**Palletizing cell with a collaborative robot arm**

**Who and why**
- Small packing plants stack cartons by hand at the end of one or two lines. They want a cell that they can move between lines and run beside their staff.

**The work**
- Two Euro pallets (EN 13698-1, 1200 × 800 × 144 mm): one is filled while the other is changed.
- Cartons 400 × 300 × 300 mm, up to 22 kg, eight to a layer, five layers, placed within 5 mm.
- Cartons arrive behind the cell on the customer's conveyor, 800 mm high. Their centre is 600 mm behind the pallets.
- Five cartons a minute.
- Rated load 25 kg at the tool face, gripper included.
- Tool face ISO 9409-1-50-4-M6, able to point any way, since customers will give the arm other jobs.

**Safety**
- No fence. The arm stops when touched (ISO 10218, ISO/TS 15066).
- If power or air fails, the carton stays held for at least 10 s.

**Place**
- At most 2.9 × 1.6 m of floor, pallets included.
- Moved by hand pallet truck (forks 540 mm wide overall, 85 mm high when lowered) through a 1.2 m door, without pallets. At most 750 kg.
- Screen, buttons and main switch 0.7 to 1.3 m above the floor.
- 230 V single phase, 16 A; air at 6 bar.
- Dry hall, 5 to 40 °C, card dust, wiped down weekly.

**Business**
- 20 cells a year.
- Build cost aim: €60,000 a cell.
- The maker is a mid-sized machine builder with machining, grinding, sheet-metal, welding, printing and paint shops. It has the usual suppliers of castings, forgings, mouldings, extrusions, electronics and drives.

The designer's answer:

**What the pallets ask of the reach**

I put the arm's upright axis, J1, near the rear, between the pallets. The farthest carton centre is then 779 mm forward and 1075 mm sideways, or 1328 mm away. Midway along the pallets that would fall to 1165 mm, but the pick-up point would move from 871 to 1200 mm away, and the column would split the cabinet. At the rear, 900 mm in front of the column stays free for controls.

The wrist stands 185 mm beside the forearm, so the arm itself must span √(1328² − 185²) = 1315 mm. The hardest move lifts a carton 50 mm over a finished fifth layer. The wrist axis is then 2340 mm above the floor. With the shoulder axis at 1418 mm, the distance is √(1315² + 922²) = 1606 mm. An upper arm of 950 and a forearm of 750 mm give 1700.

With its shoulder only 370 mm above the floor, the same arm would need 2369 mm. A lifting column would cure that, but adds an axis. A fixed column is enough. A gantry over both pallets and the pick-up point would measure more than 2.5 × 1.6 m and couldn't pass the door.

**Six axes, folded past each other**

Upright cartons need four axes. A tool that points and turns any way needs six. The upper arm lies beside the shoulder, and the elbow brings the forearm back over J1, so the forearm can fold past it.

**Torque, joint by joint**

Each joint has a hollow frameless motor, a strain wave gear and a spring-applied brake. Rated torque is motor torque × ratio × 0.75.

- J2: the payload alone asks 25 × 9.81 × 1.88 = 461 N m. With the links I estimate 976, against 9 × 160 × 0.75 = 1080. The brake holds 1600.
- J1 has the same drive. It lifts nothing, but swings about 160 kg m² (estimate) to 80 deg/s in 0.2 s. That asks 1.12 kN m of a gear that bears 1.53 at peak.
- J3: 346 N m estimated, against 552.
- J4: 77 against 144. J5: 53 against 117.
- J6: spinning a 22 kg carton up to 180 deg/s in 0.1 s takes 14 N m, against 38.

Crossed roller bearings in the gears carry the tilt. Their moment ratings must be confirmed when ordering.

**Feeling a touch through the gear**

A 50 N push at 1.5 m is 75 N m at J1. Motor current would have to show this behind gear losses of up to 9 × 160 × 0.25 = 360 N m. So a strain-gauged torque sensor sits between each gear and the link that it drives against. In J1 and J2 it has eight spokes, 20 long, 6 wide and 18 high. At the 1530 N m peak each carries 2.5 kN, and bends to about 235 MPa as a plain beam. A hardened and tempered 42CrMo4 bar thick enough for this 214 mm sensor yields at about 500 MPa; tilt, notches and fatigue have yet to be worked out.

**Lines inside the arm**

A hose package outside would snag on cartons, so the lines run through the hollow shafts as far as the tool flange. J6 is the tightest: a 5 mm hose, a 3.7 mm tool line and a 2 mm gauge lead fill 46% of its 9.6 mm throat. The harness is in six sections with plugs behind the covers, so one section can be changed alone.

**Holding a carton in a full layer**

Four 300 mm cartons fill the pallet's 1200 mm, which leaves no room for clamp jaws. I grip from above by vacuum. Separate cups would have to miss tape and seams; a foam pad with 32 cells covers them. The cells total 190 cm², and at an assumed −40 kPa they hold 760 N against 216 N of carton.

The ejector's air valve is normally open, so lost power doesn't drop the carton. For lost air, a 10 l receiver gives 25 l of free air between 6 and 3.5 bar: at 110 l/min, 13.6 s.

**A column that carries the arm, and a cabinet that doesn't**

The arm stands on a welded column of 200 × 200 × 8 mm section. Under 976 N m its 887 mm length tilts the flange by 0.2 mm. A 100 × 100 × 5 column would give 2.7 mm, over half the placing tolerance. The deck's opening clears the column's 290 mm top plate by 2 mm all round, so the cabinet carries no arm load.

The 1300 × 940 mm base lies lengthwise. Turned across, base, pallets and gaps would take 2910 mm. Its feet are 103 mm high and 632 mm apart, so forks enter from the front.

Tipping sideways, 685 kg on feet 466 mm out resists with 3.1 kN m, against 976 N m. Twisting is worse: at a friction of 0.3, the feet hold about 1.36 kN m, and J1 can give 1.53. Each pallet stop is therefore anchored to the floor. Three ballast plates add 105 kg and carry the controller.

**Twenty a year**

The links are A356-T6 sand castings with walls of 6 to 10 mm. Milled from solid, the upper arm would start as a 250 kg block. At its waist the cast tube sees about 14 MPa at peak torque, against a fatigue strength near 60, so stiffness and casting set the wall there. Webs and cover openings are still to be calculated.

The cost aim decides the covers. Six moulds at an assumed €8,000 each, spread over five years, would cost €480 a cell before any plastic. Printed PA12 needs no moulds. Base, cabinet and brackets are laser-cut, sawn, bent and welded, which also avoids tooling. The arm's foot is ductile iron: it doesn't move, so its weight costs no torque.

Gears, motors, brakes, bearings, controller, ejector, screen and switches are bought. Gaskets under the covers and lip seals at the joints are meant to keep out dust and wiping water.

**Building and mending it**

Base and cabinet are welded and painted first. The base takes ballast, air receiver, controller and electrical plate; then the cabinet is lowered over them, and the deck covers it. The arm goes up from the foot outward. Shoulder and upper arm slide over their drives; each later link brings its own drive, which slides into the link before. The link screws go in through the covers' openings. The encoder parts come off by screws alone. Gripper, hood, panels, rear wall and pallet stops come last.

**Check against the brief**

- Pallets, five layers, pick-up: met for reach, 1606 of 1700 mm at worst. Clearances along the path are to be tested.
- Placing within 5 mm: not shown. How far base plate, gears and links give has to be worked out, then tested.
- Five a minute: to be tested. J1's swing of up to 141° takes 2.0 s each way with 0.2 s ramps, but the carton then moves at up to 1.85 m/s. Contact limits may well slow it. The speed that is safe at a touch, and the rate while a pallet is being changed, have to be worked out and measured.
- 25 kg: met for holding torque with the tool plumb (J2: 976 − 53 = 923 of 1080 N m); the bearings' moment ratings are to be confirmed. A 22 kg carton leaves 3 kg for the gripper, estimated at 2 kg; it is to be weighed. Held level, its centre must lie within 0.26 m of the tool face, or J5 is overloaded.
- Tool face and any angle: met, with four M6 on a 50 mm circle and six axes.
- Safe without a fence: missed. Safety laser scanners must, before release, hold the arm to contact speed whenever someone is near, at the pallets' outer sides too. The model doesn't have them: their places and fields follow from the arm's stopping distance, which has to be worked out and measured.
- Stopping on touch: to be tested.
- Held carton: 13.6 s by calculation, if the ejector still holds at 3.5 bar. It is rated at 5, so its maker must confirm that; to be tested.
- Floor: met, about 2.55 × 1.4 m.
- Truck and door: met on size, with 18 mm over the forks and 940 mm width, once anchors and pallet stops are off and the arm is folded lengthwise. Balance on the truck is to be tested.
- Mass: about 660 kg, estimated; to be weighed.
- Controls: met, 0.8 to 1.1 m.
- Supply: 3 kW of the 3.7 kW available; air at 6 bar. Met.
- Dust, wiping and temperature: to be tested. First the 2 mm gap in the deck and the 3 mm gaps round the panels need seals, and the cabinet's heat a sum against its fan's 55 m³/h.
- Cost: not costed, so the €60,000 aim is open until parts and hours are priced. Printed covers, sand castings and tool-free sheet work serve it.

Weak spots: J2 works at 90% of its rating at full stretch, on estimated masses; the sum must be redone with weighed links before release. The joints have no hard stops, so only the controller keeps the arm off cabinet and pallets. With plain software limits, a single fault could drive it into someone at the console, so the controller is bought with safety-rated limits on joint angles, space and speed. Each encoder board reads its two rings by separate circuits, and the controller stops the arm if they disagree. No cell may be released until these limits are set and tested, and boards and bus are proven safe enough for them. The cell needs a floor that takes anchors; buyers have still to be asked.

design.py (build123d, millimetres) builds the pieces and their assembly, and ends with product, the parts list, where each made piece names the folder of its shop programs. Its other words: bodies: what moves as one, the first standing still; joins: how the copies of a body hold; joints: a tree, each at 0 in the pose drawn; couples: gears, screws, belts and cables; cables: drawn only; order: each copy with the way it comes from, and how far; show: about six seconds of the product at work; beside: lies by the product; yearly: how many are made in a year; spec: the ratings, loads, sizes and flows of such a product; drives: what moves each axis; tools: tool points with their payload; unit: two parts of one bought reducer or screw. Part 1 of 6:

FILE: design.py
"""Cobot palletizing cell: a six-axis 25 kg arm with a foam vacuum gripper, on a control cabinet between two pallets.

The origin lies on the floor under J1; the console is toward -x.
"""
import functools
import math
from types import SimpleNamespace

from build123d import *


# ---------------------------------------------------------------- Axes and pose
J2_HEIGHT, UPPER_ARM, FOREARM, WRIST_OFFSET, FLANGE_DISTANCE = 370, 950, 750, 185, 180
SWING, LEAN = -9, 10
PAYLOAD = 25
SEAM_GAP = 1

# ---------------------------------------------------------------- Screws: pitch, head, clearance hole
PITCH = {2.5: 0.45, 3: 0.5, 4: 0.7, 5: 0.8, 6: 1, 8: 1.25, 10: 1.5, 12: 1.75}
HEAD = {2.5: 4.5, 3: 5.5, 4: 7, 5: 8.5, 6: 10, 8: 13, 10: 16, 12: 18}
CLEAR = {2.5: 2.9, 3: 3.4, 4: 4.5, 5: 5.5, 6: 6.6, 8: 9, 10: 11, 12: 13.5}
TAP_DRILL = {2.5: 2.05, 3: 2.5, 4: 3.3, 5: 4.2, 6: 5, 8: 6.8, 10: 8.5, 12: 10.2}
LEAD_IN = 0.5
EDGE_BREAK = 0.3  # on the cut edges that a hand meets, of sheets too large or too limp for the tumbler
SLIP, BOND = 0.04, 0.06  # on the diameter: a pilot's play, a bonded seat's play
WEB_PLAY, BEARING_FIT, BEARING_PLAY = 0.2, 0.01, 0.02  # a motor's play in its link's milled web; a bearing's tight ring, and its loose one
REGISTER_PLAY, PRESS_FIT = 0.02, 0.025  # on the diameter, between ground faces
RING_GROOVE = {1: (1.4, 0.75), 1.5: (2.1, 1.15)}  # width and depth, by the cord of an O-ring that seals a face
WASHER = {3: (7, 0.5), 4: (9, 0.8), 5: (10, 1), 6: (12, 1.6), 8: (16, 1.6)}  # ISO 7089

# ---------------------------------------------------------------- Encoder boards, and the small parts that go with large and small motors
BOARD_THICKNESS, STANDOFF_HEIGHT, RING_HEIGHT, RING_GAP, ENCODER_SOCKET, GAUGE_PLUG = 1.6, 15, 5, 2, (7, 9, 12), (4.5, 9)
BATTERY_SOCKET, BATTERY_SOCKET_AT = (7, 7, 12), -14
LARGE_KIT = SimpleNamespace(name="large", screw=3, lead=5, lead_hole=6, lead_gap=1, socket=(30, 14, 10), waves=4)
SMALL_KIT = SimpleNamespace(name="small", screw=2.5, lead=3, lead_hole=3.5, lead_gap=0.1, socket=(20, 10, 8), waves=3)
LARGE_BOARD = SimpleNamespace(name="large", kit=LARGE_KIT, d=88, bore=38, circle=74, motor_ring=60, output_ring=46, poles=40, socket_at=36, bus=(5, -5))  # poles: of each ring; bus: the sockets in and out
MEDIUM_BOARD = SimpleNamespace(name="medium", kit=SMALL_KIT, d=54, bore=22, circle=44, motor_ring=36, output_ring=31, poles=24, socket_at=21, bus=(5, -5))
SMALL_BOARD = SimpleNamespace(name="small", kit=SMALL_KIT, d=44, bore=14, circle=36, motor_ring=30, output_ring=22, poles=20, socket_at=17, bus=(0,))
STANDOFF_ANGLE, BRAKE_ANGLE, GAUGE_ANGLE, POWER_ANGLE, FLAT_ANGLE = 0, 60, 78, 300, 90


def ball_bearing(name, bore, d, width, grams):
    land = min(4, round((d - bore) / 3, 1))  # the face of each ring, on the diameter
    return SimpleNamespace(**locals())


def drive_size(**sizes):
    """One size of joint drive. Heights run along the axis, from the face of the link that it drives against into the link that houses it."""
    s = SimpleNamespace(**sizes)
    s.z_ring = s.sensor_height + s.hat
    s.z_spline = s.z_ring + s.ring_height + s.ring_step
    s.z_shield = s.z_spline + s.spline_height
    s.z_flange = s.z_shield + s.shield
    s.z_seat = s.z_flange + s.flange
    s.z_web = s.z_seat + s.bulkhead
    s.z_front = s.z_flange - 4
    s.z_stator = s.z_flange + 8
    s.z_rear = s.z_stator + s.stator_length + 3
    s.z_back = s.z_rear + BEARING_WIDTH + 3
    s.z_brake = s.z_back + s.brake_height
    s.z_end = s.z_brake + 0.5 + HUB_SEAT
    s.z_board = s.z_brake + STANDOFF_HEIGHT
    s.z_cap = s.z_board + BOARD_THICKNESS + CAP_ROOM + CAP_WALL
    s.z_output = s.z_board + BOARD_THICKNESS + RING_GAP
    s.z_tube = s.z_output + RING_HEIGHT
    s.throat = s.tube[0] - 2 * s.tube[1] - 0.4  # at both ends of the cable tube, so that no line touches its edges
    s.kit = s.board.kit
    s.slab = 2 * s.hub_screw[0]
    s.stator_seat = s.stator + BOND
    s.flat = s.shaft / 2 - 1 - round(s.shaft / 30, 1)  # from the axis
    s.spoke_circle = (s.hub + s.recess) / 2
    s.z_plate = s.hub_height + PLATE_GAP
    s.spline_ring = s.flex + 3
    return s


# ---------------------------------------------------------------- Joint drives, by the size of their strain wave gear
BEARING_WIDTH, CAP_WALL, CAP_ROOM, PILOT_LENGTH, SPIGOT, RELIEF, PLATE_GAP = 7, 2, 8.4, 4, 1.5, 2, 0.5
REGISTER, SPRING_LIP, SPRING_SHEET, SPRING_SET, POTTING = (2, 3), 1.5, 0.5, 0.8, 1  # the register's wall and length
SEAL_SECTION, SEAL_WIDTH, SEAL_SHOULDER, LIP_DEPTH, LEAD_DEPTH = 4, 6, 3, 11, 5
HUB_SCREWS, INNER_SCREWS, DOWEL_ANGLE, LINK_DOWEL_ANGLES, BRAKE_SPLINES = 8, 12, 22.5, (15, 165), 12
SPOKE_ANGLES = [360 * (k + 0.5) / HUB_SCREWS for k in range(HUB_SCREWS)]
GAUGED_SPOKES = SPOKE_ANGLES[1::2]
GEAR_EFFICIENCY, SPRING_ROOM, SEAL_SQUEEZE, LEAD_WIRE, BRAKE_WIRE, EARTH_WIRE = 0.75, 1.5, 0.5, 2, 2, 2
TUBE_STOP, TUBE_LEAD_IN, HUB_SEAT, SET_SCREW, TRUMPET, SOCKET_PEG = 2, (0.3, 1.2), 6, (3, 5), 5, (6, 4)
TUBE_FIT, RING_LIP = 0.02, 0.5  # the cable tube's interference in the sensor; the output ring's lip over its other end
EARTH_SCREW, EARTH_LUG = (4, 8), (8, 1.5, 11)  # the lug's eye, its thickness with the toothed washer, and its reach
PLUG_SQUEEZE = 0.6  # of the rubber plugs in foot and flange
SIZE_50 = drive_size(
    name="50", ratio=160, d=214, outer_circle=200, outer_screw=(8, 55), outer_screws=12, race=170, inner=168, inner_circle=150, flex=127, hat_bore=182,
    hat=5, ring_height=32, ring_step=4, spline_height=20, inner_thread=20, motor_screw=(8, 50), link_screw=(8, 65), bulkhead=14, seam=36,
    sensor_height=24, hub=128, hub_height=20, hub_circle=104, hub_screw=(10, 30), recess=174, pilot=60, dowel=(8, 20), lead=6,
    spoke=(20, 6), spoke_root=4, cord=1.5, shield=5, flange=10, housing=132, stator=115, stator_bore=74, stator_length=62, shaft=50, shaft_bore=40, bearing=ball_bearing("6810", 50, 65, BEARING_WIDTH, 52),
    tube=(35, 1.5), tube_bearing=ball_bearing("6707", 35, 44, 5, 15), tube_seal=(42, 4), lead_angle=345,
    brake=90, brake_height=22, brake_circle=78, brake_screw=(4, 30), board=LARGE_BOARD, cap=112, motor_torque=9, brake_torque=10, amps=(6, 12),
    grams=dict(flexspline=570, outer=3050, inner=2600, spline=1380, generator=1250, stator=2750, rotor=660, brake=650, disc=28, hub=22))
SIZE_40 = drive_size(
    name="40", ratio=160, d=170, outer_circle=158, outer_screw=(6, 45), outer_screws=12, race=136, inner=134, inner_circle=120, flex=102, hat_bore=144,
    hat=4, ring_height=26, ring_step=3, spline_height=16, inner_thread=18, motor_screw=(6, 40), link_screw=(6, 55), bulkhead=12, seam=26,
    sensor_height=20, hub=102, hub_height=16, hub_circle=84, hub_screw=(8, 25), recess=138, pilot=48, dowel=(6, 16), lead=6,
    spoke=(16, 5), spoke_root=3.5, cord=1.5, shield=4, flange=8, housing=106, stator=94, stator_bore=60, stator_length=48, shaft=40, shaft_bore=32, bearing=ball_bearing("6808", 40, 52, BEARING_WIDTH, 33),
    tube=(30, 1.5), tube_bearing=ball_bearing("6706", 30, 37, 4, 8), tube_seal=(37, 4), lead_angle=255,
    brake=84, brake_height=20, brake_circle=72, brake_screw=(4, 25), board=LARGE_BOARD, cap=104, motor_torque=4.6, brake_torque=5, amps=(4.5, 9),
    grams=dict(flexspline=320, outer=1520, inner=1300, spline=700, generator=600, stator=1420, rotor=330, brake=570, disc=27, hub=18))
SIZE_32 = drive_size(
    name="32", ratio=120, d=142, outer_circle=132, outer_screw=(5, 40), outer_screws=12, race=114, inner=112, inner_circle=100, flex=83, hat_bore=121,
    hat=4, ring_height=23, ring_step=3, spline_height=14, inner_thread=14, motor_screw=(5, 35), link_screw=(5, 45), bulkhead=10, seam=20,
    sensor_height=17, hub=82, hub_height=13, hub_circle=68, hub_screw=(6, 20), recess=114, pilot=38, dowel=(5, 14), lead=5,
    spoke=(14, 3), spoke_root=3, cord=1, shield=4, flange=7, housing=78, stator=70, stator_bore=44, stator_length=32, shaft=30, shaft_bore=22, bearing=ball_bearing("6806", 30, 42, BEARING_WIDTH, 26),
    tube=(20, 1), tube_bearing=ball_bearing("6704", 20, 27, 4, 6), tube_seal=(26, 4), lead_angle=255,
    brake=56, brake_height=14, brake_circle=50, brake_screw=(2.5, 20), board=MEDIUM_BOARD, cap=68, motor_torque=1.6, brake_torque=1.5, amps=(2, 4),
    grams=dict(flexspline=220, outer=950, inner=830, spline=420, generator=290, stator=560, rotor=115, brake=150, disc=10, hub=14))
SIZE_25 = drive_size(
    name="25", ratio=120, d=110, outer_circle=102, outer_screw=(4, 30), outer_screws=8, race=88, inner=86, inner_circle=76, flex=64, hat_bore=92,
    hat=3, ring_height=18, ring_step=2, spline_height=10, inner_thread=11, motor_screw=(4, 25), link_screw=(4, 35), bulkhead=8, seam=20,
    sensor_height=14, hub=63, hub_height=11, hub_circle=52, hub_screw=(5, 16), recess=88, pilot=28, dowel=(4, 12), lead=5,
    spoke=(11, 3), spoke_root=2.5, cord=1, shield=3, flange=6, housing=66, stator=60, stator_bore=38, stator_length=36, shaft=25, shaft_bore=19, bearing=ball_bearing("6805", 25, 37, BEARING_WIDTH, 22),
    tube=(17, 1), tube_bearing=ball_bearing("6703", 17, 23, 4, 4.5), tube_seal=(23, 3), lead_angle=255,
    brake=50, brake_height=14, brake_circle=44, brake_screw=(2.5, 20), board=MEDIUM_BOARD, cap=64, motor_torque=1.3, brake_torque=1.5, amps=(1.6, 3.2),
    grams=dict(flexspline=115, outer=445, inner=385, spline=190, generator=115, stator=430, rotor=88, brake=125, disc=8, hub=12))
SIZE_20 = drive_size(
    name="20", ratio=100, d=90, outer_circle=83, outer_screw=(3, 25), outer_screws=8, race=72, inner=70, inner_circle=62, flex=51, hat_bore=75,
    hat=3, ring_height=16, ring_step=2, spline_height=9, inner_thread=10, motor_screw=(3, 25), link_screw=(3, 30), bulkhead=7, seam=22,
    sensor_height=12, hub=51, hub_height=9, hub_circle=41, hub_screw=(4, 12), recess=72, pilot=22, dowel=(3, 10), lead=5,
    spoke=(9, 2), spoke_root=2, cord=1, shield=3, flange=5, housing=54, stator=50, stator_bore=33, stator_length=24, shaft=20, shaft_bore=14, bearing=ball_bearing("6804", 20, 32, BEARING_WIDTH, 18),
    tube=(12, 1), tube_bearing=ball_bearing("6701", 12, 18, 4, 3), tube_seal=(18, 3), lead_angle=255,
    brake=44, brake_height=12, brake_circle=38.5, brake_screw=(2.5, 16), board=SMALL_BOARD, cap=53, motor_torque=0.5, brake_torque=0.6, amps=(0.8, 2.2),
    grams=dict(flexspline=80, outer=265, inner=240, spline=120, generator=60, stator=185, rotor=50, brake=85, disc=6, hub=10))

# The closed cap of the large drives, and what stands beside it behind the upper arm's lower cover
HOOD_CAP_TOP, HOOD_CAP_BEVEL, HOOD_CAP_FACET, EAR_CIRCLE, EAR_HEIGHT, EAR_SCREW, EAR_THREAD = 266, 12, 17, 122, 4, 4, 10
SPOUT_BORE, SPOUT_REACH, SPOUT_AT, EARTH_SLOT, EARTH_SLOT_ANGLE = 40, 60, 243, (4, 14), 327
EAR_ANGLES, BRACKET_ANGLES, TIE_PLATE_ANGLES = (45, 135, 225, 315), (-20, 20), (250, 290)
BRACKET_SHEET, BRACKET_REACH, BRACKET_WIDTH, BRACKET_RETURN, BATTERY_TIE_AT = 1.5, 122, 52, 16, 84
BATTERY, BATTERY_AT = (50, 24, 18), (92, 13)
TIE_PLATE, PLUG, PLUG_AT, TIE_AT, TIE = (52, 48, 102), (44, 9, 11), (-75, -91), (-10, 8, 19), (3, 1)

# ---------------------------------------------------------------- Foot and flange
FOOT_D, FOOT_RIM, FOOT_WAIST, FOOT_WAIST_AT, FOOT_HEIGHT, FOOT_FACE = 290, 18, 222, 96, 124, 142
FOOT_ROOM = [(266, 0), (226, 36), (196, 66), (172, FOOT_FACE - SIZE_50.slab)]  # the wall thickens toward the riser
FOOT_CIRCLE, FOOT_SCREW, FOOT_SEAT, FOOT_RECESS, FOOT_BOSS, FOOT_DOWEL = 250, (12, 40), 20, 22, 40, (8, 20)
FOOT_BOX, FOOT_BOX_WALL, FOOT_BOX_END = (185, 124, 90), 10, 12  # reach toward -x, width, height
FOOT_WINDOW, FOOT_WINDOW_CORNER, FOOT_WINDOW_AT = (72, 62), 9, 43
CONNECTOR_PLATE, CONNECTOR_PLATE_SCREW, CONNECTOR_PLATE_SCREWS, CONNECTOR_PLATE_AT = (116, 84, 6), (4, 12), (104, 64), 45
ARM_SOCKET, ARM_SOCKET_HOLE, ARM_SOCKET_SCREWS, ARM_SOCKET_AT = (93, 43, 5), (60, 35), (83, 32), 32  # heavy-duty connector of size 10 B
ARM_PLUG, ARM_GLAND, ARM_GLANDS_AT, FOOT_AIR = (73, 43, 81), (30, 25), 17, (10, 65)  # the air fitting's thread and height
RINGS = {  # bore, and the outside from the seat to the seam as (diameter, height)
    "J1": (217, [(222, 0), (224, 18), (229, 38), (236, 54)]),
    "J4": (148, [(158, 0), (161, 14), (164, 31), (166, 48)]),
    "J6": (102, [(110, 0), (112, 26)])}
RING_SEAT = {"J1": FOOT_FACE - FOOT_HEIGHT, "J4": 28, "J6": 4}  # length of the spigot in the ring
COLLAR_D, COLLAR_HEIGHT, COLLAR_EDGE, COLLAR_FLAT, COLLAR_FLUTE, COLLAR_FLUTE_CIRCLE = 110, 53, 3, 52, 16, 118
COLLAR_PORTS, COLLAR_FLUTES, COLLAR_PORT_DROP, COLLAR_PORT, COLLAR_THREAD, COLLAR_LAND = (135, 225), (0, 90, 180, 270, 315), 30, 12, 10, 8
GRIPPER_PORT, AIR_PORT, TOOL_PLUG, AIR_ELBOW = (45, 24), (45, 46), (13, 26, 24), (11, 16)  # angle and drop; the plug's seat, axis and leg; the elbow's axis and leg
WRIST_SOCKETS = [*((angle, COLLAR_PORT_DROP) for angle in COLLAR_PORTS), GRIPPER_PORT]
TOOL_FACE_D, TOOL_PILOT, TOOL_CIRCLE, TOOL_SCREW, TOOL_DOWEL, TOOL_PILOT_DEPTH = 63, 31.5, 50, 6, 6, 6  # ISO 9409-1-50-4-M6
TOOL_THREAD, TOOL_DOWEL_DEPTH, TOOL_DOWEL_ANGLE = 13, 9, 45

# ---------------------------------------------------------------- Links
# Each link is symmetric about its XY plane. A station is one section of its skin, from seam to seam:
# the inner edge (x, y), the outer edge (x, y) and the half width.
SHOULDER_STATIONS = [
    (118, -192, -118, -192, 118), (118, -170, -118, -160, 118), (118, -140, -118, -90, 118), (118, -126, -118, -10, 118), (119, -121, -120, 60, 118),
    (120, -119, -116, 100, 116), (122, -118, -62, 114, 117), (127, -118, 10, 121, 118), (137, -118, 80, 118, 118), (153, -118, 135, 118, 118),
    (168, -118, 168, 118, 118)]
UPPER_ARM_STATIONS = [
    (168, 118, 168, -118, 118), (179, 118, 195, -118, 118), (192, 118, 250, -123, 120), (202, 119, 318, -131, 124), (207, 123, 384, -100, 127),
    (210, 131, 421, -32, 125), (211, 146, 414, 52, 115), (215, 185, 398, 155, 101), (222, 275, 384, 275, 86), (227, 390, 376, 390, 75),
    (228, 510, 373, 510, 71), (226, 630, 376, 630, 74), (220, 740, 385, 740, 82), (213, 808, 395, 835, 92), (208, 840, 404, 915, 100),
    (203, 853, 406, 985, 104), (194, 857, 358, 1045, 103), (180, 857, 285, 1051, 98), (158, 857, 205, 1044, 93), (130, 857, 145, 1043, 93),
    (110, 857, 110, 1043, 93)]
ELBOW_STATIONS = [
    (110, 93, 110, -93, 93), (101, 93, 80, -93, 93), (94, 93, 25, -93, 93), (91, 94, -35, -93, 93), (90, 95, -82, -62, 92),
    (89, 97, -93, -5, 91), (88, 104, -90, 58, 89), (86, 118, -86, 106, 86), (83, 137, -83, 137, 83)]
FOREARM_STATIONS = [
    (79, 185, -79, 185, 79), (76, 230, -76, 230, 76), (70, 330, -70, 330, 70), (64, 450, -64, 450, 64), (61, 560, -61, 560, 61),
    (61, 635, -62, 655, 63), (63, 672, -66, 720, 70), (65, 682, -68, 777, 76), (69, 685, -35, 825, 76), (76, 687, 22, 829, 73),
    (87, 687, 68, 816, 65), (100, 687, 100, 813, 63)]
WRIST_STATIONS = [
    (-85, -63, -85, 63, 63), (-77, -63, -68, 63, 63), (-68, -63, -40, 72, 66), (-62, -64, 0, 91, 72), (-60, -66, 53, 73, 74),
    (-58, -69, 76, 20, 72), (-57, -75, 67, -36, 64), (-56, -84, 57, -74, 57), (-56, -95, 56, -95, 56)]
TOOLING_HOLE, TOOLING_SPOTS = 6.6, {"J2": (194, (135, 165, 195, 225)), "J3": (156, (45, 135, 225, 315))}  # in the upper arm's webs, to hold it for machining
NOSE_ROOM = 116  # inside the forearm's spigot
GASKET, GASKET_SQUEEZED, GASKET_HOLE, COVER_COLLAR = 1.5, 1, 7.5, 7
SENSOR_GAP = 2  # round a torque sensor's rim, which must not touch the link that its hub is screwed to
STATUS_LAMP, STATUS_LAMP_AT, STATUS_LAMP_FLOOR = (32, 3), 116.5, 4  # in the shoulder's cover, over J1
COVER_WALL, COVER_SCREW, COVER_FLOOR, COVER_BOSS, COVER_RECESS, LUG, LUG_DEPTH, LUG_THREAD = 3, (4, 12), 5, 14, 8.5, 15, 16, 9
RECESS_LIP, RECESS_NOTCH = 1.2, 8  # an oval notch ends each screw's recess in a blunt lip, where it would run out in a feather edge
RIM_LAND = 0.8  # a square rim on the upper arm's covers, whose skin would meet the seam in a feather edge


def cover_seat(name, through, angle, screws, land=0):
    """A cover: a point of its seam's plane, the way that it comes off, and its screws along and across the seam (mirrored)."""
    way = Vector(1, 0, 0).rotate(Axis.Z, angle)
    return SimpleNamespace(name=name, land=land, plane=Plane((*through, 0), x_dir=way.rotate(Axis.Z, 90), z_dir=way),
                           screws=sorted({(along, side * across) for along, across in screws for side in (1, -1)}))


SHOULDER_COVER = cover_seat("Shoulder", (50, 50), 133, [(-13, 93), (95, 106), (195, 59)])
LOWER_COVER = cover_seat("Lower arm", (358, 0), -25, [(103, 0), (38, 86), (-72, 90), (-130, 0)], RIM_LAND)
HEAD_COVER = cover_seat("Arm head", (310, UPPER_ARM), 30, [(103, 0), (49, 81), (-71, 81), (-154, 0)], RIM_LAND)
ELBOW_COVER = cover_seat("Elbow", (-16, -16), 225, [(-55, 62), (55, 64)])
FOREARM_COVER = cover_seat("Forearm", (0, 758), 142, [(-55, 42), (55, 51)])
WRIST_COVER = cover_seat("Wrist", (12, 0), 40, [(-52, 36), (31, 62), (82, 0)])


def axis_frame(size, seam, way, toward):
    """A joint's frame in a link: its origin on the driven face, z toward the motor."""
    return Plane(Vector(seam) - Vector(way) * size.seam, x_dir=toward, z_dir=way)


def joint(name, size, host, in_host, driven, in_driven, barrel, travel, speed, peak, pose=0):
    """host houses the motor, and the sensor is screwed to driven. barrel: across the web that carries each of them. peak: the lesser of the motor's and the gear's."""
    rated = round(size.motor_torque * size.ratio * GEAR_EFFICIENCY)
    return SimpleNamespace(**locals())


J2_SEAM, J3_SEAM, J5_SEAM = SHOULDER_STATIONS[-1][0], ELBOW_STATIONS[0][0], FOREARM_STATIONS[-1][0]
J1_SEAM, J4_SEAM, J6_SEAM = SHOULDER_STATIONS[0][1], ELBOW_STATIONS[-1][1], WRIST_STATIONS[-1][1]
J1 = joint("J1", SIZE_50, "shoulder", axis_frame(SIZE_50, (0, J1_SEAM), (0, 1), (1, 0)), "frame", Plane.XY.offset(FOOT_FACE), 232, 360, 80, 1530, SWING - 90)
J2 = joint("J2", SIZE_50, "upper arm", axis_frame(SIZE_50, (J2_SEAM, 0), (1, 0), (0, 1)), "shoulder", axis_frame(SIZE_50, (J2_SEAM, 0), (1, 0), (0, 1)), 244, 360, 80, 1530, -LEAN)
J3 = joint("J3", SIZE_40, "upper arm", axis_frame(SIZE_40, (J3_SEAM, UPPER_ARM), (1, 0), (0, -1)), "elbow", axis_frame(SIZE_40, (J3_SEAM, 0), (1, 0), (0, -1)), 184, 540, 120, 840, LEAN)
J4 = joint("J4", SIZE_32, "elbow", axis_frame(SIZE_32, (0, J4_SEAM), (0, -1), (1, 0)), "forearm", axis_frame(SIZE_32, (0, J4_SEAM), (0, -1), (1, 0)), 166, 380, 180, 280)
J5 = joint("J5", SIZE_25, "forearm", axis_frame(SIZE_25, (J5_SEAM, FOREARM), (-1, 0), (0, -1)), "wrist", axis_frame(SIZE_25, (J5_SEAM - WRIST_OFFSET, 0), (-1, 0), (0, -1)), 134, 360, 180, 215, 90)
J6 = joint("J6", SIZE_20, "wrist", axis_frame(SIZE_20, (0, J6_SEAM), (0, 1), (-1, 0)), "flange", Plane.XY.rotated((0, 0, COLLAR_PORTS[0] - 180)), 122, 450, 180, 100, -SWING)
JOINTS = [J1, J2, J3, J4, J5, J6]
LINKS = {
    "shoulder": SimpleNamespace(stations=SHOULDER_STATIONS, wall=10, houses=[J1], driven_by=[J2], covers=[SHOULDER_COVER]),
    "upper arm": SimpleNamespace(stations=UPPER_ARM_STATIONS, wall=8, houses=[J2, J3], driven_by=[], covers=[LOWER_COVER, HEAD_COVER]),
    "elbow": SimpleNamespace(stations=ELBOW_STATIONS, wall=8, houses=[J4], driven_by=[J3], covers=[ELBOW_COVER]),
    "forearm": SimpleNamespace(stations=FOREARM_STATIONS, wall=7, houses=[J5], driven_by=[J4], covers=[FOREARM_COVER]),
    "wrist": SimpleNamespace(stations=WRIST_STATIONS, wall=6, houses=[J6], driven_by=[J5], covers=[WRIST_COVER])}
FLANGE_HEIGHT = FLANGE_DISTANCE + J6.in_host.origin.Y  # from the sensor's face to the tool face

# ---------------------------------------------------------------- Harness
# Its lines are bundles of loose cores: diameter, finish, plug, and the place in each hollow shaft that they pass, from J1 outward
HARNESS = {
    "J1": (5.7, "orange rubber", "Line plug large", [(-9, 4)]),
    "J2": (5.7, "orange rubber", "Line plug large", [(7.5, 6.5), (-6, 8)]),
    "J3": (5.7, "orange rubber", "Line plug large", [(-1.5, -10), (1, 10)]),
    "J4": (3.6, "orange rubber", "Line plug small", [(-6, -8), (10, -2), (0, 8)]),
    "J5": (3.6, "orange rubber", "Line plug small", [(3.5, 9.5), (3.5, -9.5), (7.5, 2.5), (4, -4.5)]),
    "J6": (3.6, "orange rubber", "Line plug small", [(-10, -1), (-10, 0.5), (4.5, -6.5), (6, -0.5), (-5, 1)]),
    "bus": (3.6, "green rubber", "Line plug small", [(-9, -5), (-8.5, -5.5), (-8, 1.5), (-5.5, 1.5), (-4.5, -2.5)]),
    "lamp": (3, "black rubber", None, [(10.5, -1)]),
    "air": (6, "blue plastic", "Hose union", [(0, 0), (0, 0), (0, 0), (0, 0), (0, 0), (2.1, 0.3)]),
    "tool": (3.7, "black rubber", "Tool line plug", [(9, -5), (10, 2), (-5, 6.5), (4, 4.5), (-2.5, 4.5), (-2.5, -1.1)])}
GAUGE_WAYS = [(10.5, 9.5), (-2, 14), (-2.5, 11), (1.5, 7), (0, 6), (-2.5, 2.4)]  # each sensor's own lead
BATTERY_WIRE, BATTERY_WAYS, HARNESS_BEND, LOOP_RUN, WRIST_HOSE = 1.6, [(9, -13), (12.5, -10)], 22, 15, 5  # the hose is 6 x 4, but 5 x 3 through J6
LINE_PLUGS = {"Line plug large": LARGE_KIT.socket, "Line plug small": SMALL_KIT.socket, "Tool line plug": (20, 12, 8), "Hose union": (24, 13, 13)}
LINE_HEIGHT, LANE_GAP, PLUG_TAIL, PLUG_POST, PLUG_PLATE_EDGE, PLUG_PLATE_SCREW = 7, 2, 6, (4, 7, 10), 5, (4, 8)  # the post's thread, flats and stud
BUSH_PLAY, FOOT_SEAL_FLANGE, FLANGE_SEAL, SPLITTER, SPLITTER_STEM, SPLITTER_AT = 0.2, 3, (6, 11), (10, 12), 4, (-3.5, -3.5)


def junction(j, foot, post, posts, middle, lines):
    """A plate of plugs behind a cover, at which the harness parts. In its joint's frame, its posts stand on z = foot, and the lines cross it along x, side by side."""
    widths = [LINE_PLUGS[HARNESS[name][2]][1] + LANE_GAP for name in lines]
    lanes = {name: sum(widths[:k]) + (widths[k] - sum(widths)) / 2 for k, name in enumerate(lines)}
    return SimpleNamespace(joint=j, foot=foot, post=post, posts=posts, middle=middle, lanes=lanes, top=foot + post + CAP_WALL)


JUNCTIONS = {
    "J1": junction(J1, SIZE_50.z_back + EAR_HEIGHT, 100, [(x * EAR_CIRCLE / math.sqrt(8), y * EAR_CIRCLE / math.sqrt(8)) for x in (-1, 1) for y in (-1, 1)], 0,
                   ("J6", "J3", "tool", "J4", "J2", "air", "J5", "bus")),
    "J3": junction(J3, SIZE_40.z_web, 110, [(66, -41), (66, 41)], 90, ("air", "tool", "J6", "J5", "J4")),
    "J4": junction(J4, SIZE_32.z_web, 130, [(13, -48), (13, 48)], -2, ("J5", "J6", "air", "tool")),
    "J5": junction(J5, SIZE_25.z_web, 90, [(42, -26), (42, 26)], 60, ("air", "J6", "tool")),
    "J6": junction(J6, SIZE_20.z_web, 110, [(0, -40), (0, 40)], 0, ("tool", "air"))}

# ---------------------------------------------------------------- Gripper; heights run down from the tool face
SPACER_HEIGHT, SPACER_FLANGE, SPACER_NECK, SPACER_BORE = 70, 10, 28, 16
SPACER_SPIGOT, SPACER_DOWEL, SPACER_ACCESS, SPACER_RECESS = (22, 8), (4, 16), 10.5, 5
TOOL_BRACKET, TOOL_BRACKET_WIDTH, TOOL_BRACKET_REACH, TOOL_BRACKET_LEG, TOOL_BRACKET_RADIUS, CARTON_SENSOR_DROP = 5, 68, 175, 54, 8, 42
CHAMBER, CHAMBER_CORNER, CHAMBER_WALL, CHAMBER_TOP, CHAMBER_BOSS = (260, 160, 34), 35, 4, 8, 34
CHAMBER_RIM, CHAMBER_TRAY, CHAMBER_BRIDGE, CHAMBER_WEDGE, CHAMBER_SEAM = 8, 2.5, 104, (26, 4, 18), (21, 1, 2)  # a tray at each end of its back, a wedge at each corner, and a seam line round it
SLEEVE, SLEEVE_FOOT, CORD, CORD_GROOVE, CORD_INSET = (6.4, 9), CHAMBER[2] - CHAMBER_TOP - 4, 2, (2.8, 1.5), 4.5
PORT_RING, PLATE_ACCESS, EJECTOR_RECESS, SENSOR_BODY, SENSOR_HOLES = 12, 11, 3, (11, 31, 20), 25.4
CHAMBER_SCREWS = [(x, y) for x in (-95, 0, 95) for y in (-68, 68)] + [(-118, 0), (118, 0)]
SUCTION_PLATE, PAD, PAD_CORNER, SUCTION_GRID, SUCTION_HOLE, FOAM_CELL = 3, (250, 150, 20), 30, (8, 4, 29, 32), 1.2, (24, 26, 6)
EJECTOR, EJECTOR_AT, SILENCER, EJECTOR_SCREWS, VACUUM_PORT = (84, 28, 26), (4, -48), (24, 86), (-30, 30), 10
EJECTOR_PORTS, EJECTOR_PORT_REACH = {"air": (12, (-6.5, 13)), "lead": (10, (6.5, 19)), "sensor": (10, (6.5, 7))}, 10  # on its end: diameter and place

# ---------------------------------------------------------------- Base
BASE_FRONT, BASE_REAR, BASE_WIDTH, BASE_PLATE, BASE_TOP = -1028, 272, 940, 20, 123
BASE_FOOT, BASE_FOOT_INSET, ANCHOR, ANCHOR_INSET = (200, 150, 10, 14), 4, 12, (42, 26)  # length, width, wall, corner
PEDESTAL, PEDESTAL_HEAD, GUSSET = (200, 8, 16), 120, (110, 260, 10)
ARM_PLATE, ARM_PLATE_STOCK, ARM_PLATE_BORE, ARM_PLATE_MIDDLE, ARM_PLATE_CLAMPS, ARM_PLATE_THREAD, DIAMOND_LAND = 38, 40, 60, 160, 120, 24, 3
BALLAST, BALLAST_AT, BALLAST_PLATES, BALLAST_SCREWS = (510, 440, 20), -485, 3, (470, 400)
STOP_START, STOP_LENGTH, STOP_HEIGHT, STOP_FLOOR, STOP_SHEET, STOP_TOE, STOP_SCREWS, STOP_HOLES_AT = 325, 930, 110, 62, 6, 30, (28, 104), 40
STOP_BEND, STOP_GUSSETS, PALLET_SENSOR_AT = 12, (9, 128, 420), 60  # gussets from each end
STOP_ANCHORS_AT, STOP_ANCHOR_INSET, STOP_ANCHOR = 38, 68, 10  # behind the pallet's middle and outer blocks
RECEIVER, RECEIVER_AT, RECEIVER_STRAP, RECEIVER_SCREWS = (170, 500), 700, (64, 570, 4), (40, 540)  # 10 l, on the pedestal's front
PALLET, PALLET_BOARD, PALLET_BLOCK, PALLET_NARROW, PALLET_GAP, PALLET_NAIL = (1200, 800, 144), 22, 145, 100, 5, 9  # EN 13698-1
CARTON, CARTON_GAP, CARTON_SEAM = (400, 300, 300), 2, 1

# ---------------------------------------------------------------- Cabinet
FRONT, REAR, WIDTH, CORNER, SHEET = -1000, 250, 544, 100, 2
DECK_TOP, DECK_SHEET, DECK_BEND, CONSOLE_EDGE, CONSOLE_SLOPE, DECK_END, REAR_SLOPE, REAR_LIP = 1048, 3, 4, -698, 40, 214, 45, 54
DECK_SCREWS, GROMMET_HOLE, DECK_CABLE_AT, DECK_PLUG, DECK_PLUG_AT = (-670, -240, 190), 64, -348, 16, (-220, -112)
TUBE, TUBE_WALL, TUBE_CORNER, FRONT_POST_AT, BOTTOM_RAIL_FRONT, CROSS_TUBES_AT, RAIL_SCREWS = 40, 4, 6, -832, -880, (-540, 180), (-760, -330, 100)
SIDE_PANEL, SIDE_PANEL_CUT, SIDE_LOCKS, SIDE_HANDLES, SIDE_FITTINGS_AT = (-827, 122, 218, 926), 172, (-605, 64), (-465, -75), 878
FRONT_PANEL, FRONT_LOCKS, FRONT_FITTINGS_AT = (334, 192, 716), (-114, 114), 672
PANEL_GAP, PANEL_TAB, DOOR_STOP, STOP_LAP, SIDE_TABS, FRONT_TABS = 3, (60, 100, 3), (30, 480, 3), 12, (-600, -100), (-80, 80)
HANDLE, HANDLE_HOLE, LOCK_HOLE, LOCK_FLATS, LOCK_HEAD, LOCK_CAM = (100, 51, 3, 22), (92, 43), 22.5, 20.2, 30, 62
REAR_SCREWS, FAN, FAN_HOLE, FAN_AT, FILTER_AT = (230, 580, 930), 150, 125, (120, 330), (-120, 820)
GLAND, MAINS_AT, AIR_INLET_AT, SENSOR_LEADS_AT, AIR_SET_AT = 20, (-170, 230), (-90, 520), (-60, 190), (20, 600)
PENDANT, PENDANT_AT, PENDANT_SOCKET_AT, PENDANT_PLUG = (290, 215, 55), (125, 705), (170, 200), 55  # it stands in a holder on the rear wall
HOLDER_BACK, HOLDER_WALL, HOLDER_POCKET, HOLDER_SCREWS, HOLDER_HOOK = (150, 260, 6), 3, 110, (110, 160, (0, 70)), (40, -40, 70)  # the hook's place and reach
HOOD_FRONT, HOOD_REAR, HOOD_WIDTH, HOOD_HEIGHT, HOOD_SLOPE, HOOD_RAKE = -503, -118, 176, 125, 51, 6
HOOD_STRAP, HOOD_STRAPS_AT, HOOD_SCREWS = (24, 38, 5), (-440, -295), (-60, 60)
# On the console: distance down the slope from its upper edge, and y
SCREEN, SCREEN_AT, SCREEN_HOLE, SCREEN_SCREWS = (263, 400, 8, 42), 155, (231, 368), (247, 340)
SCREEN_RIM, PANE, PANE_ROOM, PANE_TAPE = 1.5, 1, 1.2, (6, 0.5)  # the pane lies on a frame of tape
RELEASE_BUTTON_AT, RESET_BUTTON_AT = 128, -64
BUTTON_ROW, BUTTONS, STOP_BUTTON_AT, LAMP_ROW, LAMPS_AT, BUTTON_HOLE = 340, {RELEASE_BUTTON_AT: "Blue", 64: "Green", 0: "Red", RESET_BUTTON_AT: "Blue"}, -145, 328, (-214, 214), 22.3
STRIP, STRIP_CORNER, LABEL_SHEET, LAMP_FLUTES = (298, 376, 480), 30, 1, 12
SWITCH_PLATE, SWITCH_PLATE_AT, ISOLATOR_AT, PORT_AT = (94, 254), -633, (-622, 76), (-626, -56)
ISOLATOR, ISOLATOR_SCREW, ISOLATOR_SCREWS = (46, 46, 66), (4, 12), (36, 36)  # the usual four-hole front mounting
# Inside
CONTROLLER, CONTROLLER_SCREWS = (410, 370, 277), (300, 400)
PLATE_AT, PLATE, PLATE_FOOT, PLATE_SCREWS, RAIL_ROWS, RAIL_LENGTH, RAIL_FIXINGS = -807, (450, 580, 3), 56, (-140, 140), (610, 440, 280), 380, (-178, 178)
PLATE_WAYS, CLINCH_HOLE, PLATE_LIP, PLATE_LUG, PLATE_LUGS, PLATE_LUG_SCREW = ((-50, 520), (40, 350)), 6.4, 30, (40, 62, 5, 10), (420, 270, (0, 535)), (6, 12)
EARTH_BAR, EARTH_BAR_AT, EARTH_BAR_POST, EARTH_BAR_SCREWS, EARTH_PITCH = (20, 160, 5), (175, -130), 15, 140, 15
EARTH_TERMINALS = ("shell", "panel 1", "mains", "deck", "strip", "rear wall", "base", "panel 2")  # one conductor in each
EARTH_STUDS = {  # on the inside of each piece of the casing: place, and the way that the stud points
    "base": ((120, -70, BASE_TOP), (0, 0, 1)), "shell": ((175, SHEET - WIDTH / 2, 260), (0, 1, 0)), "deck": ((120, -190, DECK_TOP - DECK_SHEET), (0, 0, -1)),
    "panel 1": ((70, SHEET - WIDTH / 2, 270), (0, 1, 0)), "panel 2": ((70, WIDTH / 2 - SHEET, 270), (0, -1, 0)), "panel 3": ((FRONT + SHEET, 120, 250), (1, 0, 0)),
    "rear wall": ((REAR - SHEET, -110, 270), (-1, 0, 0)), "plate": ((PLATE_AT, 140, 195), (-1, 0, 0))}
CONTROLS = {  # row, y, width, height, depth
    "Breaker": [(0, 140, 36, 85, 70)], "Supply breaker": [(0, 100, 36, 85, 70)],
    "Contactor": [(0, 45, 45, 77, 86), (0, -5, 45, 77, 86)], "Power supply": [(0, -110, 60, 125, 115)],
    "Logic controller": [(1, 100, 110, 100, 75)], "Safety relay": [(1, -10, 23, 100, 114)], "Router": [(1, -110, 45, 110, 90)], "Terminal strip": [(2, 0, 300, 50, 42)]}


# ================================================================ Features
def circle(diameter, count, start=0):
    """Points evenly round a bolt circle."""
    return on_circle(diameter, [start + 360 * k / count for k in range(count)])


def on_circle(diameter, angles):
    return [(diameter / 2 * math.cos(math.radians(a)), diameter / 2 * math.sin(math.radians(a))) for a in angles]


def corners(length, width, middle=(0, 0)):
    return [(middle[0] + i * length / 2, middle[1] + k * width / 2) for i in (-1, 1) for k in (-1, 1)]


def eased(profile, size=LEAD_IN):
    """A (diameter, z) profile with its square outside corners chamfered."""
    points = [Vector(d / 2, z) for d, z in profile]
    sense = sum(a.cross(b).Z for a, b in zip(points, points[1:] + points[:1]))
    out = []
    for before, here, after in zip(points[-1:] + points[:-1], points, points[1:] + points[:1]):
        into, onto = here - before, after - here
        edge = min(size, 0.4 * into.length, 0.4 * onto.length)
        square = into.normalized().cross(onto.normalized()).Z * math.copysign(1, sense) > 0.9 and here.X > 0
        out += [here - into.normalized() * edge, here + onto.normalized() * edge] if square else [here]
    return [(round(2 * p.X, 3), round(p.Y, 3)) for p in out]


def half_section(profile):
    """The sketch of a round piece, from (diameter, z) points."""
    return Face(Wire.make_polygon([(d / 2, 0, z) for d, z in profile]))


def ring_profile(bore, outside, z0, z1):
    return [(bore, z0), (outside, z0), (outside, z1), (bore, z1)]


def holes(diameter, z0, z1, spots=((0, 0),), at=Plane.XY, mode=Mode.SUBTRACT):
    """Round holes from z0 to z1 in the frame at."""
    add([Solid.make_cylinder(diameter / 2, abs(z1 - z0), Plane(at.location * Pos(x, y, min(z0, z1)))) for x, y in spots], mode=mode)


def bosses(diameter, z0, z1, spots=((0, 0),), at=Plane.XY):
    holes(diameter, z0, z1, spots, at, Mode.ADD)


def block(x, y, z, mode=Mode.ADD):
    """A box between the pairs x, y and z."""
    add(Solid.make_box(*(abs(b - a) for a, b in (x, y, z)), Plane(tuple(min(pair) for pair in (x, y, z)))), mode=mode)


def about(size, middle=0):
    return middle - size / 2, middle + size / 2


def drill_depth(size, thread):
    return thread + 3 * PITCH[size]


def tapped(size, mouth, depth, spots, at=Plane.XY):
    """Blind tapped holes from the face at z = mouth; depth is negative downward."""
    way = math.copysign(1, depth)
    thread, floor = mouth + depth, mouth + way * drill_depth(size, abs(depth))
    shape = Solid.revolve(half_section([(0, mouth - way * 0.01), (size, mouth - way * 0.01), (size, thread), (TAP_DRILL[size], thread), (TAP_DRILL[size], floor), (0, floor)]), 360, Axis.Z)
    add([at.location * Pos(x, y) * shape for x, y in spots], mode=Mode.SUBTRACT)


def break_edges(edges, size):
    """The laser's blank has size 0: its edges are still square."""
    if size:
        chamfer(edges, size)


def outlines(faces):
    return [edge for face in faces for edge in face.outer_wire().edges()]


def turned(profile):
    with BuildPart() as piece:
        revolve(half_section(profile), Axis.Z)
    return piece.part


def bent_section(path, thickness, radius):
    """The section of bent sheet: path is one of its faces, drawn with sharp corners, and the metal lies to its left."""
    points = [Vector(p) for p in path]
    normals = [(b - a).normalized().rotate(Axis.Z, 90) for a, b in zip(points, points[1:])]
    mitres = [normals[0], *((m + n) / (1 + m.dot(n)) for m, n in zip(normals, normals[1:])), normals[-1]]
    other = [p + m * thickness for p, m in zip(points, mitres)]
    with BuildSketch() as section:
        with BuildLine():
            Polyline(*points, *other[::-1], close=True)
        make_face()
        for k in range(1, len(points) - 1):
            inside, outside = (other[k], points[k]) if normals[k - 1].cross(normals[k]).Z > 0 else (points[k], other[k])
            fillet(section.vertices().sort_by_distance(inside)[0], radius)
            fillet(section.vertices().sort_by_distance(outside)[0], radius + thickness)
    return section.sketch


# ================================================================ Standard parts
@functools.cache
def make_screw(standard, size, length):
    tip = min(0.6, 0.12 * size)
    head = {"ISO4762": [(size, 0), (HEAD[size], 0), (HEAD[size], 0.9 * size), (0.89 * HEAD[size], size)],
            "ISO7380": [(size, 0), (1.9 * size - (size > 5) * 0.9, 0), (1.9 * size - (size > 5) * 0.9, 0.08 * size), (1.6 * size, 0.25 * size), (0.8 * size, 0.55 * size)],
            "ISO10642": [(size, -0.62 * size), (2.24 * size, 0)]}[standard]
    top, key = head[-1][1], (0.8 if standard == "ISO4762" else 0.6) * size
    with BuildPart() as screw:
        revolve(half_section([(0, -length), (size - 2 * tip, -length), (size, tip - length), *head, (0, top)]), Axis.Z)
        with BuildSketch(Plane.XY.offset(top)):
            RegularPolygon(key / 2, 6, major_radius=False)
        extrude(amount=-0.55 * size if standard == "ISO4762" else -0.35 * size, mode=Mode.SUBTRACT)
    return screw.part


def make_link_screw(size, length):
    """With its captive washer, whose underside is z = 0."""
    washer, thickness = WASHER[size]
    with BuildPart() as screw:
        add(Pos(0, 0, thickness) * make_screw("ISO4762", size, length))
        bosses(washer, 0, thickness)
    return screw.part


def make_set_screw(size, length):
    tip = 0.12 * size
    with BuildPart() as screw:
        revolve(half_section([(0, -length), (size - 2 * tip, -length), (size, tip - length), (size, 0), (0, 0)]), Axis.Z)
        with BuildSketch():
            RegularPolygon(size / 4, 6, major_radius=False)
        extrude(amount=-0.39 * length, mode=Mode.SUBTRACT)
    return screw.part


def make_washer(size):
    outside, thickness = WASHER[size]
    return turned(ring_profile(size + 0.4, outside, 0, thickness))


def make_dowel(size, length):
    return turned(eased(ring_profile(0, size, 0, length), 0.1 * size))


def make_diamond_dowel(size, length):
    """Its lower half is pressed in; the upper is relieved, and locates along x only."""
    with BuildPart() as dowel:
        add(make_dowel(size, length))
        bosses(size + PRESS_FIT, 1, length / 2)
        with BuildSketch(Plane.XY.offset(length / 2)):
            Circle(size)
            half = [(size / 2, -DIAMOND_LAND / 2), (size / 2, DIAMOND_LAND / 2), (0, 0.4 * size)]
            Polygon(*half, *[(-x, -y) for x, y in half], align=None, mode=Mode.SUBTRACT)
        extrude(amount=length / 2, mode=Mode.SUBTRACT)
    return dowel.part


def make_o_ring(bore, cord):
    with BuildPart() as ring:
        Torus((bore + cord) / 2, cord / 2)
    return ring.part

# ================================================================ Joint drives: made pieces, each in its joint's frame
def plate_seat(s):
    """In the sensor's rim, for the grease plate; it is the outer wall of the O-ring's groove too."""
    return s.hat_bore + 2 * RING_GROOVE[s.cord][0]


def tube_seat(s):
    """Ground, in the sensor's hub."""
    return s.tube[0] - SLIP - TUBE_FIT


def sensor_profile(s, stock=0):
    """stock: in the tube's seat, for grinding."""
    seat, pilot, bore, top = tube_seat(s) - stock, s.pilot - SLIP, s.tube[0] - 2 * s.tube[1], s.sensor_height
    return eased([(bore, -PILOT_LENGTH), (pilot, -PILOT_LENGTH), (pilot, 0), (s.hub, 0), (s.hub, RELIEF), (s.d, RELIEF), (s.d, top), (plate_seat(s), top),
                  (plate_seat(s), s.z_plate), (s.recess + 1, s.z_plate), (s.recess, s.hub_height), (seat, s.hub_height), (seat, -TUBE_STOP), (bore, -TUBE_STOP)], 0.3)


def dowel_spot(s):
    return circle(s.hub_circle, 1, DOWEL_ANGLE)


def hub_screw_seat(s):
    return s.hub_height - s.hub_screw[0]


def sensor_windows(s):
    length, width = s.spoke
    with BuildSketch() as windows:
        Circle((s.spoke_circle + length) / 2)
        Circle((s.spoke_circle - length) / 2, mode=Mode.SUBTRACT)
        with PolarLocations(s.spoke_circle / 2, len(SPOKE_ANGLES), SPOKE_ANGLES[0]):
            Rectangle(2 * length, width, mode=Mode.SUBTRACT)
        fillet(windows.vertices(), s.spoke_root)
    return windows.sketch


def make_torque_sensor(s):
    """Hub and rim, joined by eight spokes that are slim against torque and tall against tilt. At rated torque their flanks' gauges see 470, 400, 380, 350 and 300 microstrain
    (sizes 50 to 20); at peak torque their roots bear 200 to 300 MPa. A touch of 50 N at 1.5 m is 33 microstrain in J1 or J2."""
    hub_spots = circle(s.hub_circle, HUB_SCREWS)
    with BuildPart() as sensor:
        revolve(half_section(sensor_profile(s)), Axis.Z)
        extrude(sensor_windows(s), s.sensor_height, dir=(0, 0, 1), mode=Mode.SUBTRACT)
        holes(CLEAR[s.hub_screw[0]], 0, s.hub_height, hub_spots)
        holes(HEAD[s.hub_screw[0]] + 1, hub_screw_seat(s), s.hub_height, hub_spots)
        holes(s.dowel[0] + 0.03, 0, s.hub_height, dowel_spot(s))
        holes(s.outer_screw[0], 0, s.sensor_height, circle(s.outer_circle, s.outer_screws, 15))
    return sensor.part


def grease_plate_profile(s):
    (seal, width), rim, spigot = s.tube_seal, plate_seat(s) - SLIP, s.hat_bore - SLIP
    groove, top, dish = s.sensor_height - RING_GROOVE[s.cord][1], s.sensor_height + SPIGOT, s.z_plate + width
    return eased([(seal, s.z_plate), (rim, s.z_plate), (rim, groove), (spigot, groove), (spigot, top), (s.hat_bore - 3, top), (s.hat_bore - 5, dish), (seal, dish)], 0.2)


def make_grease_plate(s):
    """The floor of the gear's grease chamber, and the spigot of its flexspline. An O-ring seals its rim and a tube seal its bore, so the sensor, its screws and its dowel stay dry."""
    return turned(grease_plate_profile(s))


def shield_seats(s):
    """Ground in one holding, each as (diameter, z, z): the register that goes over the circular spline's outside, and the front bearing's seat."""
    return (s.inner + REGISTER_PLAY, s.z_shield - REGISTER[1], s.z_shield), (s.bearing.d + BEARING_PLAY, s.z_shield, s.z_front + BEARING_WIDTH + SPRING_ROOM)


def shield_profile(s, stock=0):
    """The front bearing floats in it, against a wave spring. stock: in both seats, for grinding."""
    (register, foot, face), (seat, _, roof) = shield_seats(s)
    outside, spigot, lip, top = s.inner + 2 * REGISTER[0], s.stator_seat - SLIP, s.shaft + 5, roof + SPRING_LIP
    return eased([(register - stock, foot), (outside, foot), (outside, s.z_flange), (spigot, s.z_flange), (spigot, top), (lip, top), (lip, roof), (seat - stock, roof),
                  (seat - stock, face), (register - stock, face)], 0.4)


def make_end_shield(s):
    """Its two seats are all the play between the circular spline and the wave generator, which runs within 0.02 of the gear's axis."""
    with BuildPart() as shield:
        revolve(half_section(shield_profile(s)), Axis.Z)
        holes(CLEAR[s.motor_screw[0]], s.z_shield, s.z_flange, circle(s.inner_circle, INNER_SCREWS))
    return shield.part


def housing_profile(s):
    """The rear bearing locates the rotor: its outer ring is shut in between the lip and the brake."""
    seat, lip, shoulder, body = s.bearing.d + BEARING_PLAY, s.bearing.d - s.bearing.land, s.z_rear - 3 - winding_head(s), s.housing - WEB_PLAY
    floor = s.z_back - BEARING_WIDTH
    return eased([(s.stator_seat, s.z_flange), (s.inner, s.z_flange), (s.inner, s.z_seat), (body, s.z_seat), (body, s.z_seat + s.bulkhead + 1), (s.housing - 0.6, s.z_seat + s.bulkhead + 3),
                  (s.housing - 0.6, s.z_back), (seat, s.z_back), (seat, floor), (lip, floor), (lip, s.z_rear), (s.stator - 2, s.z_rear), (s.stator - 2, shoulder), (s.stator_seat, shoulder)], 0.4)


def winding_head(s):
    return round(s.stator_length / 7)


def lead_circle(s):
    """The stator's sleeved leads leave the motor's back beside brake and board."""
    return max(s.brake, s.board.d) + s.kit.lead_hole + s.kit.lead_gap


def stator_lead_spot(s):
    return circle(lead_circle(s), 1, s.lead_angle)


def link_dowel_spots(s):
    """Not opposite each other, so that a link goes on one way only."""
    return on_circle(s.inner_circle, LINK_DOWEL_ANGLES)


def ear_spots(s):
    return on_circle(EAR_CIRCLE, EAR_ANGLES + BRACKET_ANGLES + TIE_PLATE_ANGLES) if s is SIZE_50 else []


def make_motor_housing(s):
    with BuildPart() as housing:
        revolve(half_section(housing_profile(s)), Axis.Z)
        holes(CLEAR[s.motor_screw[0]], s.z_flange, s.z_seat, circle(s.inner_circle, INNER_SCREWS))
        holes(s.brake_screw[0], s.z_rear, s.z_back, circle(s.brake_circle, 3, BRAKE_ANGLE))
        holes(s.dowel[0], s.z_flange, s.z_seat, link_dowel_spots(s))
        holes(s.kit.lead_hole, s.z_rear - LEAD_DEPTH, s.z_back, stator_lead_spot(s))
        if ear_spots(s):
            tapped(EAR_SCREW, s.z_back, -EAR_THREAD, ear_spots(s))
    return housing.part


def shaft_seats(s):
    """Ground in one holding, each as (diameter, z, z): the press fits of the wave generator and of both bearings."""
    journal, shoulder = s.shaft + BEARING_FIT, s.z_front + 0.3
    return (s.shaft - 2 + PRESS_FIT, s.z_spline + 1, shoulder), (journal, shoulder, s.z_front + BEARING_WIDTH), (journal, s.z_back - BEARING_WIDTH, s.z_back - 0.3)


def shaft_profile(s, stock=0):
    """From the front: seats of wave generator, bearing, rotor (behind its collar), bearing, brake hub and encoder hub. stock: on the ground seats."""
    d, (cam, front, rear), collar = s.shaft, ((across + stock, *ends) for across, *ends in shaft_seats(s)), s.z_stator + winding_head(s)
    steps = [cam, front, (d + 3, front[2], collar - 2), (d + 7, collar - 2, collar), (d + 3, collar, rear[1]), rear, (d - 1, rear[2], s.z_brake), (d - 2, s.z_brake, s.z_end)]
    return eased([(s.shaft_bore, steps[0][1]), *((across, z) for across, *ends in steps for z in ends), (s.shaft_bore, steps[-1][2])], 0.3)


def shaft_flats(s):
    """They drive the wave generator, and the hubs of brake and encoder; each from its shoulder to the shaft's end."""
    (_, nose, shoulder), _, (_, _, rear) = shaft_seats(s)
    return [(shoulder, nose), (rear, s.z_end)]


def make_rotor_shaft(s):
    with BuildPart() as shaft:
        revolve(half_section(shaft_profile(s)), Axis.Z)
        for length in shaft_flats(s):
            block(about(s.shaft), (s.flat, s.shaft), length, Mode.SUBTRACT)
    return shaft.part


def tube_outside(s):
    """Ground, for its seal and its bearing, with a lead-in at each end."""
    d, (depth, length) = s.tube[0] - SLIP, TUBE_LEAD_IN
    return [(d - 2 * depth, -TUBE_STOP), (d, length - TUBE_STOP), (d, s.z_tube - length), (d - 2 * depth, s.z_tube)]


def make_cable_tube(s):
    """Pressed into the sensor, which holds it square: it shields the harness from the rotor and carries the output's encoder ring.
    The wave generator's seal runs on it at up to 5 m/s, so its outside is hard chromed (about 68 HRC) and polished to Ra 0.3."""
    bore = s.tube[0] - 2 * s.tube[1]
    return turned([(bore, -TUBE_STOP), *tube_outside(s), (bore, s.z_tube)])


def radial(angle, z):
    """A frame on the axis whose z points outward at angle."""
    return Plane((0, 0, z), x_dir=(0, 0, 1), z_dir=Vector(1, 0, 0).rotate(Axis.Z, angle))


def hub_screw_way(s):
    return radial(FLAT_ANGLE, s.z_end - HUB_SEAT / 2)


def ring_screw_way(s):
    return radial(POWER_ANGLE, s.z_output + RING_HEIGHT / 2)


def ring_seat(s):
    """For the motor's encoder ring: diameter, foot and top."""
    return s.tube_bearing.d + 3, s.z_end + 1, s.z_end + 1 + RING_HEIGHT


def encoder_hub_profile(s):
    b, bore, (seat, foot, top), under = s.tube_bearing, s.shaft - 2 + SLIP, ring_seat(s), s.z_end - HUB_SEAT
    return eased([(bore, under), (s.board.motor_ring, under), (s.board.motor_ring, foot), (seat, foot), (seat, top), (b.d - b.land, top), (b.d - b.land, s.z_end + b.width),
                  (b.d - BEARING_FIT, s.z_end + b.width), (b.d - BEARING_FIT, s.z_end + 0.6), (bore, s.z_end)], 0.3)


def make_encoder_hub(s):
    """Holds the motor's encoder ring and the cable tube's bearing; one set screw takes both off the shaft."""
    with BuildPart() as hub:
        revolve(half_section(encoder_hub_profile(s)), Axis.Z)
        holes(SET_SCREW[0], 0, s.board.motor_ring, at=hub_screw_way(s))
    return hub.part


def make_encoder_board(board):
    with BuildPart() as bare:
        with BuildSketch():
            Circle(board.d / 2)
            Circle(board.bore / 2, mode=Mode.SUBTRACT)
            with PolarLocations(board.circle / 2, 3, STANDOFF_ANGLE):
                Circle(board.kit.screw / 2 + 0.1, mode=Mode.SUBTRACT)
        extrude(amount=BOARD_THICKNESS)
    return bare.part


def board_sockets(board):
    """Each as (piece, sizes, y), in a row on the board's -x side."""
    return [("Encoder socket", ENCODER_SOCKET, y) for y in board.bus] + [("Battery socket", BATTERY_SOCKET, BATTERY_SOCKET_AT)] * (board is LARGE_BOARD)


def power_seat(s):
    """The frame of a drive's power socket on its cap; its x runs along the rim, toward the side that the line comes from."""
    way = POWER_ANGLE + math.copysign(90, POWER_ANGLE - s.lead_angle)
    return Pos(*circle(2 * s.board.socket_at, 1, POWER_ANGLE)[0], s.z_cap) * Rot(0, 0, way)


def encoder_cover(s, d, foot):
    """The lines bend over its trumpet, which stands still with them; the motor's leads rise in the slot."""
    spots, under, mouth = circle(s.board.circle, 3, STANDOFF_ANGLE), s.z_cap - CAP_WALL, s.z_cap - CAP_WALL + TRUMPET
    with BuildPart() as cap:
        revolve(half_section([(d - 2 * CAP_WALL, foot), (d, foot), (d, s.z_cap - 1), (d - 2, s.z_cap), (s.throat + 2 * TRUMPET + 1, s.z_cap), (s.throat + 2 * TRUMPET + 1, mouth),
                              (s.throat, mouth), (s.throat, under), (d - 2 * CAP_WALL, under)]), Axis.Z)
        fillet(cap.edges().group_by(Axis.Z)[-1].sort_by(SortBy.RADIUS)[0], TRUMPET - 0.5)
        bosses(s.kit.screw + 3, s.z_board + BOARD_THICKNESS, under, spots)
        holes(CLEAR[s.kit.screw], s.z_board, s.z_cap, spots)
        with BuildSketch(Plane.XY.offset(s.z_cap)):
            for _, (length, width, _), y in board_sockets(s.board):
                with Locations((-s.board.socket_at, y)):
                    Rectangle(length + 1, width + 2)
            with PolarLocations((s.board.d + s.board.bore) / 4, 1, GAUGE_ANGLE):
                Rectangle(*GAUGE_PLUG)
            with PolarLocations(s.board.socket_at, 1, POWER_ANGLE):
                Rectangle(SOCKET_PEG[1] + 0.4, SOCKET_PEG[0] + 0.4)
        extrude(amount=-CAP_WALL, mode=Mode.SUBTRACT)
        with BuildSketch(Plane.XY.offset(foot)):
            with PolarLocations((lead_circle(s) - s.kit.lead_hole) / 2, 1, s.lead_angle):
                Rectangle(d / 4, s.kit.lead + 2 * BRAKE_WIRE + 1, align=(Align.MIN, Align.CENTER))
        extrude(amount=s.z_cap - foot, mode=Mode.SUBTRACT)
    return cap.part


def make_motor_cap(s):
    return encoder_cover(s, s.cap, s.z_back + 0.5)


def make_cable_guide(s=SIZE_50):
    """Over the board of J1 and J2, inside their closed caps."""
    return encoder_cover(s, s.cap - 4 * CAP_WALL, s.z_cap - 2 * CAP_WALL)


def sideways(z):
    """A frame across a joint's axis: a bundle that turns from z to x keeps its pattern in it."""
    return Plane((0, 0, z), x_dir=(0, 0, -1), z_dir=(1, 0, 0))


def hood_cap_body(s, wall=0):
    """Bevelled, with a facet over each ear; with wall, the room inside it."""
    top, d = HOOD_CAP_TOP - wall, s.cap - 2 * wall
    bevel, facet = HOOD_CAP_BEVEL - wall / 2, HOOD_CAP_FACET - wall / 2
    with BuildPart() as body:
        revolve(half_section([(0, s.z_back), (d, s.z_back), (d, top - bevel), (d - 2 * bevel, top), (0, top)]), Axis.Z)
        for angle in EAR_ANGLES:
            split(bisect_by=Plane(Rot(0, 0, angle) * Pos(d / 2 - facet, 0, top) * Rot(0, 50, 0)), keep=Keep.BOTTOM)
    return body.part
